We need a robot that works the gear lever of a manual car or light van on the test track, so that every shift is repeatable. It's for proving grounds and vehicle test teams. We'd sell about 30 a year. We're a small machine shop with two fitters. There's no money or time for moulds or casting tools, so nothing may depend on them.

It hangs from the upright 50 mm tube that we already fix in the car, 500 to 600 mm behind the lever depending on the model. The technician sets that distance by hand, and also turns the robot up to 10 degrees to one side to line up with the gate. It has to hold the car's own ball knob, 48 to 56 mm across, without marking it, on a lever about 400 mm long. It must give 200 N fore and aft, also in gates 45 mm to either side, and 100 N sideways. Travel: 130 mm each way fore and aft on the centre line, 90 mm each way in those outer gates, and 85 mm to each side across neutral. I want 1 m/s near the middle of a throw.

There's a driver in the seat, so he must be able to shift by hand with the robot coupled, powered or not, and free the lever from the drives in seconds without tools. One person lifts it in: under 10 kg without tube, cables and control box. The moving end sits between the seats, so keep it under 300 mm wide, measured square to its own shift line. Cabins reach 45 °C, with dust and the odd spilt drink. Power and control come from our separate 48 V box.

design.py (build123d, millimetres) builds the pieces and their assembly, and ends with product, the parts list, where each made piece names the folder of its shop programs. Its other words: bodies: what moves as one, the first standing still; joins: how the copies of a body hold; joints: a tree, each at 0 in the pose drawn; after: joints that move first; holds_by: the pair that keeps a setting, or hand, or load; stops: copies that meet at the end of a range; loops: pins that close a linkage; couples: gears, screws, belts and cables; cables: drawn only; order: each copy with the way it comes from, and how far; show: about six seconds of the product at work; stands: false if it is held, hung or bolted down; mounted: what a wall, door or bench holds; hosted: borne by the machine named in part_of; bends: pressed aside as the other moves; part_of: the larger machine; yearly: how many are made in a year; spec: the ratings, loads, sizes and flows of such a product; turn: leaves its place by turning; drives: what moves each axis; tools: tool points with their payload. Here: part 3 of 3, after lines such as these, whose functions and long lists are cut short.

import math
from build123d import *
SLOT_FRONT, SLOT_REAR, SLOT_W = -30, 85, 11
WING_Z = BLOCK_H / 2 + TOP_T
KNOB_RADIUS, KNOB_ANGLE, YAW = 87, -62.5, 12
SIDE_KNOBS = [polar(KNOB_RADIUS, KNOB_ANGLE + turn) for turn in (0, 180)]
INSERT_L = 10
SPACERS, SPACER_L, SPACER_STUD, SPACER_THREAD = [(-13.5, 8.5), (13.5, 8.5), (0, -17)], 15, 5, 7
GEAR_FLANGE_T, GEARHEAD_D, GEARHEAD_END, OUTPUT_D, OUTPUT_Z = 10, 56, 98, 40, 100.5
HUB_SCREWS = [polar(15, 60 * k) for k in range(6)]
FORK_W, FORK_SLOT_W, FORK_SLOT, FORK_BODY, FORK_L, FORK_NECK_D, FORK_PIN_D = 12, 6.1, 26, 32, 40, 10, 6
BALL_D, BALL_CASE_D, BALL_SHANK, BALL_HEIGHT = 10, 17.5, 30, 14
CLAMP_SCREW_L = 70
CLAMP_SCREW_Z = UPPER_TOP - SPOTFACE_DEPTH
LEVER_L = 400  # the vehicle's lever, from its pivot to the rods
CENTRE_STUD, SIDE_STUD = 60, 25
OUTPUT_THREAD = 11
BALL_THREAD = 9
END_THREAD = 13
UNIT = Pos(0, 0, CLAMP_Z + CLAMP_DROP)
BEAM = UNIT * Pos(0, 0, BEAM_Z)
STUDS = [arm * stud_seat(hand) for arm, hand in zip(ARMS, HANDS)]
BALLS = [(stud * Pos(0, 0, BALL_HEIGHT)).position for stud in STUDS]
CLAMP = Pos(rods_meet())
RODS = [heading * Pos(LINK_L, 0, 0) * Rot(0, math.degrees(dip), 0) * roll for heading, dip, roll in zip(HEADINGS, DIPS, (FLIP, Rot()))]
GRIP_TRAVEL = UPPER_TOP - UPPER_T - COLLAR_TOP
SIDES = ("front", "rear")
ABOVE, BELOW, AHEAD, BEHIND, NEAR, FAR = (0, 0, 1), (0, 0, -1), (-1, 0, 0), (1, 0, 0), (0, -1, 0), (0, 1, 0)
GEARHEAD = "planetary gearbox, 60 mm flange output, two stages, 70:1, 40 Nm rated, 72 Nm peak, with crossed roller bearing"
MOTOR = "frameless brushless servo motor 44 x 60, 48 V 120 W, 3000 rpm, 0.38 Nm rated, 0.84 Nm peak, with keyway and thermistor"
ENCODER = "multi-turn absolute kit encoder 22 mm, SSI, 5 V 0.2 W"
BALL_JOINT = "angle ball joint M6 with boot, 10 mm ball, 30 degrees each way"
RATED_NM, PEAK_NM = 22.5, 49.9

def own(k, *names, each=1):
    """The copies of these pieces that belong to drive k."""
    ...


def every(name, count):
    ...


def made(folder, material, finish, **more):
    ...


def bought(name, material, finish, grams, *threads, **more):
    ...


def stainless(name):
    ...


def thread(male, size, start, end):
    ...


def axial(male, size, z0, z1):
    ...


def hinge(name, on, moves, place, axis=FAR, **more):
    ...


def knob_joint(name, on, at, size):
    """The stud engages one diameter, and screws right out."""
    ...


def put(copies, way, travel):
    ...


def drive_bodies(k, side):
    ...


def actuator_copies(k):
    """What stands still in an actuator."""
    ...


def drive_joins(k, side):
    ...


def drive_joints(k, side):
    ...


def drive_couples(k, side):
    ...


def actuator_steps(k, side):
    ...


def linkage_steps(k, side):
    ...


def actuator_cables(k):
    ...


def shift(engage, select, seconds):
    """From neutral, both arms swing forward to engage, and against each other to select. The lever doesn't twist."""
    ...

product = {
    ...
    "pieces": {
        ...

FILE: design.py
        "Crush spacer": made("crush_spacer", "aluminium 6061-T6", "#8a9096 anodised aluminium"),
        "Spacer guide": made("spacer_guide", "PA12", "black plastic", flexible=True),
        "Centre washer": made("centre_washer", "stainless steel 303", "stainless steel"),
        "Side washer": made("side_washer", "stainless steel 303", "stainless steel"),
        "Top plate": made("top_plate", "aluminium 6061-T6", "#e08486 anodised aluminium"),
        "Bottom plate": made("bottom_plate", "aluminium 6061-T6", "#e08486 anodised aluminium"),
        "Motor housing": made("motor_housing", "aluminium 6061-T6", "#d2a784 anodised aluminium"),
        "Adapter plate": made("adapter_plate", "aluminium 6061-T6", "#739c7e anodised aluminium"),
        "Rotor shaft": made("rotor_shaft", "stainless steel 303", "stainless steel"),
        "Encoder mount": made("encoder_mount", "aluminium 6061-T6", "#8a9096 anodised aluminium"),
        "Feedback board": made("feedback_board", "FR4", "green plastic"),
        "Plug holder": made("plug_holder", "PA12", "white plastic", flexible=True),
        "Cover gasket": made("cover_gasket", "rubber NBR", "black rubber"),
        "Receptacle gasket": made("receptacle_gasket", "rubber NBR", "black rubber"),
        "Rear cover": made("rear_cover", "aluminium 5052-H32", "#685a8a anodised aluminium"),
        "Front arm": made("front_arm", "aluminium 7075-T6", "#6fa3b2 anodised aluminium"),
        "Rear arm": made("rear_arm", "aluminium 7075-T6", "#6fa3b2 anodised aluminium"),
        "Tie rod": made("tie_rod", "aluminium 7075-T6", "#f2cfe3 anodised aluminium"),
        "Swivel link": made("swivel_link", "aluminium 7075-T6", "#8a9096 anodised aluminium"),
        "Swivel post": made("swivel_post", "stainless steel 303", "stainless steel"),
        "Hand knob": made("hand_knob", "PA12", "#86bfd2 plastic"),
        "Knob head": made("knob_head", "PA12", "#86bfd2 plastic"),
        "Upper plate": made("upper_plate", "aluminium 6061-T6", "#98d07a anodised aluminium"),
        "Knob pad": made("knob_pad", "rubber NBR", "black rubber"),
        "Stop pad": made("stop_pad", "rubber NBR", "black rubber"),
        "Front yoke": made("front_yoke", "aluminium 6061-T6", "#d862a0 anodised aluminium"),
        "Rear yoke": made("rear_yoke", "aluminium 6061-T6", "#94b8d2 anodised aluminium"),
        "Yoke stud": made("yoke_stud", "stainless steel 303", "stainless steel"),
        "Collar half": made("collar_half", "acetal (POM)", "#f09400 plastic"),
        "Centre knob": bought("four-lobe star knob 72 with M10 x 60 stud", "PA6", "#d5e4d8 plastic", 95, axial(True, 10, 0, -CENTRE_STUD)),
        "Side knob": bought("four-lobe star knob 57 with M8 x 25 stud", "PA6", "#d5e4d8 plastic", 45, axial(True, 8, 0, -SIDE_STUD)),
        "Thread insert": bought("solid thread insert M8 in M12 x 10", "stainless steel", "stainless steel", 5, axial(True, 12, INSERT_L, 0), axial(False, 8, INSERT_L, 0)),
        "Stator": bought(MOTOR, "steel", "copper", 400),
        "Magnet rotor": bought(MOTOR, "steel", "blackened steel", 113),
        "Bearing inner ring": {"bought": "BEARING 6900"},
        "Bearing outer ring": {"bought": "BEARING 6900"},
        "Wave washer": bought("wave washer for a 22 bearing, 1.6 free, 30 N at 1.0", "spring steel", "blackened steel", 0.4),
        "Shaft key": bought("parallel key DIN 6885 A 2 x 2 x 8", "steel", "steel", 0.25),
        "Gearhead housing": bought(GEARHEAD, "steel", "#aab6bf paint", 290),
        "Input pinion": bought(GEARHEAD, "steel", "steel", 15),
        "Input bearing": bought(GEARHEAD, "steel", "steel", 7),
        "First planet": bought(GEARHEAD, "steel", "steel", 12),
        "Planet carrier": bought(GEARHEAD, "steel", "blackened steel", 35),
        "Second planet": bought(GEARHEAD, "steel", "steel", 21),
        "Output flange": bought(GEARHEAD, "steel", "steel", 132, *[thread(False, 4, (x, y, OUTPUT_Z), (x, y, OUTPUT_Z - OUTPUT_THREAD)) for x, y in HUB_SCREWS]),
        "Crossed roller bearing": bought(GEARHEAD, "steel", "steel", 27),
        "Lip seal": bought(GEARHEAD, "rubber NBR", "black rubber", 2),
        "Encoder": bought(ENCODER, "steel", "black plastic", 15),
        "Encoder hub": bought(ENCODER, "steel", "steel", 5),
        "Board spacer": bought("hexagon spacer M3 x 15, male and female", "brass", "brass", 3.5, axial(True, 3, 0, -SPACER_STUD), axial(False, 3, SPACER_L, SPACER_L - SPACER_THREAD)),
        **{f"{name} header": bought(f"JST PH header B{ways}B-PH-K, 2 A", "PA6", "white plastic", 0.1 * ways) for name, ways in (("Loom", 8), ("Encoder", 4), ("Thermistor", 2))},
        **{f"{name} plug": bought(f"JST PH plug PHR-{ways}, 2 A", "PA6", "white plastic", 0.1 * ways) for name, ways in (("Loom", 8), ("Encoder", 4), ("Thermistor", 2))},
        "Power socket": bought("wire-to-wire connector Micro-Fit 3.0 43020-0401, 4 ways, 8.5 A", "PA6", "black plastic", 1.2),
        "Power plug": bought("latching plug Micro-Fit 3.0 43025-0400, 4 ways, 8.5 A", "PA6", "black plastic", 1),
        "Receptacle": bought("box mount connector MIL-DTL-26482 14-12, 4 x 13 A and 8 x 7.5 A", "aluminium", "#e87a00 paint", 20),
        "Ball stud": bought(BALL_JOINT, "steel", "chrome", 10, axial(True, 6, 0, -BALL_THREAD)),
        "Ball socket": bought(BALL_JOINT, "steel", "chrome", 26, axial(False, 6, -BALL_SHANK, END_THREAD - BALL_SHANK)),
        "Ball boot": bought(BALL_JOINT, "rubber NBR", "#c4c6c8 plastic", 0.3),
        "Fork": bought("long fork head M6, 6 pin", "steel", "zinc steel", 23, thread(False, 6, (FORK_L, 0, 0), (FORK_SLOT, 0, 0))),
        "Spring pin": bought("folding spring pin (clip) for a long M6 fork head", "spring steel", "#8a7c52 paint", 5, flexible=True),
        "Link bush": bought("flanged plain bush 10 x 12 x 9", "bronze", "bronze", 4),
        "Thrust washer": bought("plain thrust washer 10 x 18 x 1", "PTFE", "dark grey plastic", 0.4),
        "Post clip": {"bought": "DIN6799 8"},
        # Screws into metal are set with thread locker, which also seals the receptacle's; the clamp screws have a locking patch.
        "End cap screw": {"bought": "ISO7380 M2.5x10", "finish": "blackened steel"},
        "Beam screw": stainless("ISO7380 M8x20"),
        "Lock washer": bought("wedge lock washer pair DIN 25201 M8", "stainless steel", "stainless steel", 1.2),
        "Pinch screw": stainless("ISO4762 M6x25"),
        "Plate screw": stainless("ISO4762 M5x14"),
        "Adapter screw": stainless("ISO4762 M4x12"),
        "Gearhead screw": stainless("ISO4762 M5x18"),
        "Mount screw": stainless("ISO7380 M5x16"),
        "Encoder screw": stainless("ISO4762 M3x8"),
        "Board screw": stainless("ISO4762 M3x8"),
        "Receptacle screw": stainless("ISO7380 M3x8"),
        "Cover screw": stainless("ISO10642 M3x10"),
        "Hub screw": {"bought": "ISO4762 M4x20", "finish": "blackened steel"},
        "Post screw": stainless("ISO10642 M6x16"),
        "Knob screw": stainless("ISO7380 M6x16"),
        "Knob sleeve": bought("knurled compression limiter sleeve for M6, 6.6 x 8 x 8", "stainless steel", "stainless steel", 1),
        "Head screw": stainless("ISO10642 M3x20"),
        "Head insert": {"bought": "INSERT M3x4"},
        "Clamp screw": bought("fully threaded button head screw M6 x 70, ISO 7380 head", "stainless steel", "stainless steel", 14, axial(True, 6, 0, -CLAMP_SCREW_L)),
        "Grub screw": {"bought": "ISO4026 M4x8"},
        "Lock nut": stainless("ISO4032 M6"),
        "Yoke nut": stainless("ISO7040 M5"),
        "Plate dowel": {"bought": "ISO2338 4x10"},
        "Adapter dowel": {"bought": "ISO2338 4x10"},
        "Hub dowel": bought("hardened diamond locating pin, shank 4 p6 x 6, head 3.97 x 5.5", "steel", "steel", 0.9),
        "Stator pin": {"bought": "ISO2338 3x10"},
        "Cross pin": {"bought": "ISO2338 4x14"},
    },
    "bodies": {
        "beam": ["Beam-1"],
        "wing": ["Wing plate-1", "Pivot nut-1", "Crush spacer-1", "Spacer guide-1", "Centre washer-1"],
        "centre knob": ["Centre knob-1"],
        "drive unit": ["Top plate-1", "Bottom plate-1", *every("Thread insert", 2), *every("Side washer", 2), *every("Plate screw", 16), *every("Plate dowel", 6), *every("Stop pad", 4), *actuator_copies(0), *actuator_copies(1)],
        "near knob": ["Side knob-1"],
        "far knob": ["Side knob-2"],
        **drive_bodies(0, "front"),
        **drive_bodies(1, "rear"),
        "clamp": [*own(0, "Upper plate", "Swivel post", "Post clip", "Post screw", "Hand knob", "Knob head", "Head insert", "Head screw", "Knob pad"), *every("Knob sleeve", 4), *every("Knob screw", 4), *every("Thrust washer", 2)],
        "yoke": ["Front yoke-1", "Rear yoke-1", *every("Clamp screw", 3), *own(0, "Yoke stud", "Cross pin", "Yoke nut", "Collar half", "Grub screw", each=2)],
    },
    "joins": [["Pivot nut-1", "Wing plate-1", "press"], ["Knob pad-1", "Upper plate-1", "glue"], *[[pad, "Bottom plate-1", "glue"] for pad in every("Stop pad", 4)], *[[insert, "Top plate-1", "glue"] for insert in every("Thread insert", 2)],  # the inserts are screwed in with thread locker
              ["Spacer guide-1", "Crush spacer-1", "clamp"], *[[copy, "Hand knob-1", "press"] for copy in ("Head insert-1", *every("Knob sleeve", 4))], *drive_joins(0, "front"), *drive_joins(1, "rear")],
    "bends": [["Spacer guide-1", "Beam-1"], *[own(k, "Ball boot", "Ball stud") for k in (0, 1)]],
    "joints": [
        {"name": "reach", "type": "slide", "on": "beam", "moves": "wing", "at": BEAM.position, "axis": BEHIND, "range": [SLOT_FRONT - 0.5, SLOT_REAR + 0.5], "after": {"centre knob": 180}, "holds_by": ["Wing plate-1", "Beam-1"]},
        knob_joint("centre knob", "wing", (0, 0), 10),
        hinge("yaw", "wing", "drive unit", UNIT * Pos(0, 0, WING_Z), ABOVE, range=[-YAW - 0.3, 0.3], after={"near knob": 180, "far knob": 180}, holds_by=["Top plate-1", "Wing plate-1"]),
        knob_joint("near knob", "drive unit", SIDE_KNOBS[0], 8),
        knob_joint("far knob", "drive unit", SIDE_KNOBS[1], 8),
        # The vehicle's lever carries the clamp, and its gate ends a shift by hand. The ball joints' angle limits the stroke: both full strokes aren't there at once.
        {"name": "gear lever", "type": "ball", "on": "drive unit", "moves": "clamp", "at": (CLAMP * Pos(0, 0, -LEVER_L)).position, "axis": ABOVE, "range": {"tilt": [-21, 25.5], "lean": [-15, 15], "turn": [-1, 1]}, "hosted": True},
        {"name": "knob grip", "type": "slide", "on": "clamp", "moves": "yoke", "at": (CLAMP * Pos(0, 0, CLAMP_SCREW_Z)).position, "axis": ABOVE, "range": [0, GRIP_TRAVEL], "holds_by": "load"},
        *drive_joints(0, "front"),
        *drive_joints(1, "rear"),
    ],
    "stops": [{"joint": "reach", "at": at, "between": ["Centre knob-1", "Beam-1"]} for at in (SLOT_FRONT - 0.5, SLOT_REAR + 0.5)]
    + [{"joint": "yaw", "at": at, "between": ["Side knob-1", "Wing plate-1"]} for at in (-YAW - 0.3, 0.3)]
    + [{"joint": "knob grip", "at": at, "between": [copy, "Upper plate-1"]} for at, copy in ((0, "Clamp screw-1"), (GRIP_TRAVEL, "Collar half-2"))],
    "loops": [{"between": [f"{side} rod", f"{side} arm"], "type": "ball", "at": BALLS[k], "axis": STUDS[k].z_axis.direction} for k, side in enumerate(SIDES)],
    "couples": [*drive_couples(0, "front"), *drive_couples(1, "rear")],
    # 0.38 and 0.84 Nm through 70:1 at 85 per cent. 200 N at the knob asks 25 Nm of a drive in the middle plane, 41 at 45 aside and 47 at 100 aside.
    # No brakes: the driver can shift by hand with the rods coupled.
    "drives": [{"joint": f"{side} drive", "by": own(k, "Stator", "Magnet rotor"), "rated": RATED_NM, "peak": PEAK_NM, "speed": 255, "brake": False} for k, side in enumerate(SIDES)],
    "tools": [{"on": "Upper plate-1", "at": CLAMP.position, "payload_kg": 0}],  # it lifts nothing; its load is 200 N fore and aft or 100 N sideways at the knob
    # Rails, the same for each actuator. All come from the controller through that actuator's receptacle.
    #   48 V, 3.2 A rated, 7.2 A peak: servo amplifier - four 13 A contacts - 0.5 mm2 leads U, V, W and earth - 8.5 A power socket and plug - stator.
    #   12 V, 0.1 A: feedback supply - two signal contacts - loom - J1 of the feedback board.
    #   5 V, 70 mA: the board's regulator - its RS-422 transceiver, and J2 - four-core lead - encoder.
    # Signals: SSI clock and data pairs, J1 - loom - amplifier's feedback input; winding thermistor - J3 - J1 - amplifier's temperature input.
    # The fuses are in the controller, as are the stop button and its contactor, which cuts the 48 V of both amplifiers. There is no brake or fan.
    "cables": [*actuator_cables(0), *actuator_cables(1)],
    "order": [
        {"put": ["Beam-1"]},
        put("Strut clamp-1", BEHIND, 55), *[put(own(k, name, each=2), way, 25) for k, way in enumerate((NEAR, FAR)) for name in ("Lock washer", "Beam screw")], put(every("Pinch screw", 2), NEAR, 30),
        *actuator_steps(0, "front"),
        *actuator_steps(1, "rear"),
        {"group": "wing", "steps": [{"put": ["Wing plate-1"]}, put("Pivot nut-1", BELOW, 15)]},
        {"group": "bottom plate", "steps": [{"put": ["Bottom plate-1"]}, put(every("Stop pad", 4), BELOW, 15)]},
        {"group": "drive unit", "steps": [
            {"put": ["Top plate-1"]}, put(every("Thread insert", 2), ABOVE, 15), put("@front actuator", BELOW, 30), put("@rear actuator", BELOW, 90), put(own(0, "Plate screw", each=8), ABOVE, 25),
            put("@bottom plate", BELOW, 20), put(own(1, "Plate screw", each=8), BELOW, 25),
            put("@wing", ABOVE, 20), put(every("Side washer", 2), ABOVE, 10), put(every("Side knob", 2), ABOVE, 30)]},
        {"group": "spacer", "steps": [{"put": ["Crush spacer-1"]}, put("Spacer guide-1", ABOVE, 35)]},
        put("@spacer", AHEAD, 130), put("@drive unit", BELOW, 60), put("Centre washer-1", ABOVE, 10), put("Centre knob-1", ABOVE, 70),
        put("End cap-1", AHEAD, 20), put(every("End cap screw", 2), ABOVE, 15),
        *linkage_steps(0, "front"),
        *linkage_steps(1, "rear"),
        {"group": "lower link", "steps": [{"put": ["Swivel link-1"]}, put("Link bush-1", BELOW, 15)]},
        {"group": "upper link", "steps": [{"put": ["Swivel link-2"]}, put("Link bush-2", ABOVE, 15)]},
        {"group": "swivel", "steps": [
            {"put": ["Upper plate-1"]}, put("Swivel post-1", ABOVE, 10), put("Post screw-1", BELOW, 25), put("Knob pad-1", BELOW, 10),
            put("@lower link", ABOVE, 30), put("Thrust washer-1", ABOVE, 20), put("@upper link", ABOVE, 25), put("Thrust washer-2", ABOVE, 10), put("Post clip-1", AHEAD, 20)]},
        put("@swivel", BELOW, 30),
        *[put(own(k, "Spring pin"), -RODS[k].y_axis.direction, 20) for k in (0, 1)],
        {"group": "hand knob", "steps": [{"put": ["Hand knob-1"]}, put("Head insert-1", BEHIND, 10), put(every("Knob sleeve", 4), ABOVE, 60)]},
        put("@hand knob", ABOVE, 40), put(every("Knob screw", 4), ABOVE, 65), put("Knob head-1", ABOVE, 25), put("Head screw-1", BEHIND, 20),
        {"group": "yoke", "steps": [
            {"put": ["Front yoke-1"]}, put(every("Yoke stud", 2), BEHIND, 20), put("Cross pin-1", NEAR, 20), put("Cross pin-2", FAR, 20),
            put("Collar half-1", BEHIND, 60), put("Collar half-2", BEHIND, 35), put("Rear yoke-1", BEHIND, 35), put(every("Yoke nut", 2), BEHIND, 15), put(every("Grub screw", 2), AHEAD, 20)]},
        put("@yoke", BELOW, 20), put(every("Clamp screw", 3), ABOVE, 80),
    ],
    "show": [shift(0, 0, 0.2), shift(6, -12.5, 0.3), shift(0, 0, 0.3), shift(6, 12.1, 0.3), shift(1, 5, 0.2), shift(26, 5, 0.4), shift(-24, 5, 0.6), shift(1, 5, 0.3), shift(0, 0, 0.2),
             shift(37, -2, 0.5), shift(0, 0, 0.3), shift(-33.2, 0, 0.4), shift(0, 0, 0.3), shift(1, -5, 0.2), shift(27, -6, 0.4), shift(-24, -5, 0.6), shift(1, -5, 0.3), shift(0, 0, 0.2)],
    "stands": False,
    "mounted": ["Strut clamp-1"],
    "part_of": "test vehicle, with its gear lever and mounting strut",
    "spec": {
        "grams": 8900,
        "volts": 48,
        "loads": [{"on": "Upper plate-1", "newtons": 200, "way": BEHIND, "at": CLAMP.position}, {"on": "Upper plate-1", "newtons": 100, "way": FAR, "at": CLAMP.position},
                  *[{"joint": f"{side} drive", "newton_metres": PEAK_NM} for side in SIDES]],
    },
}
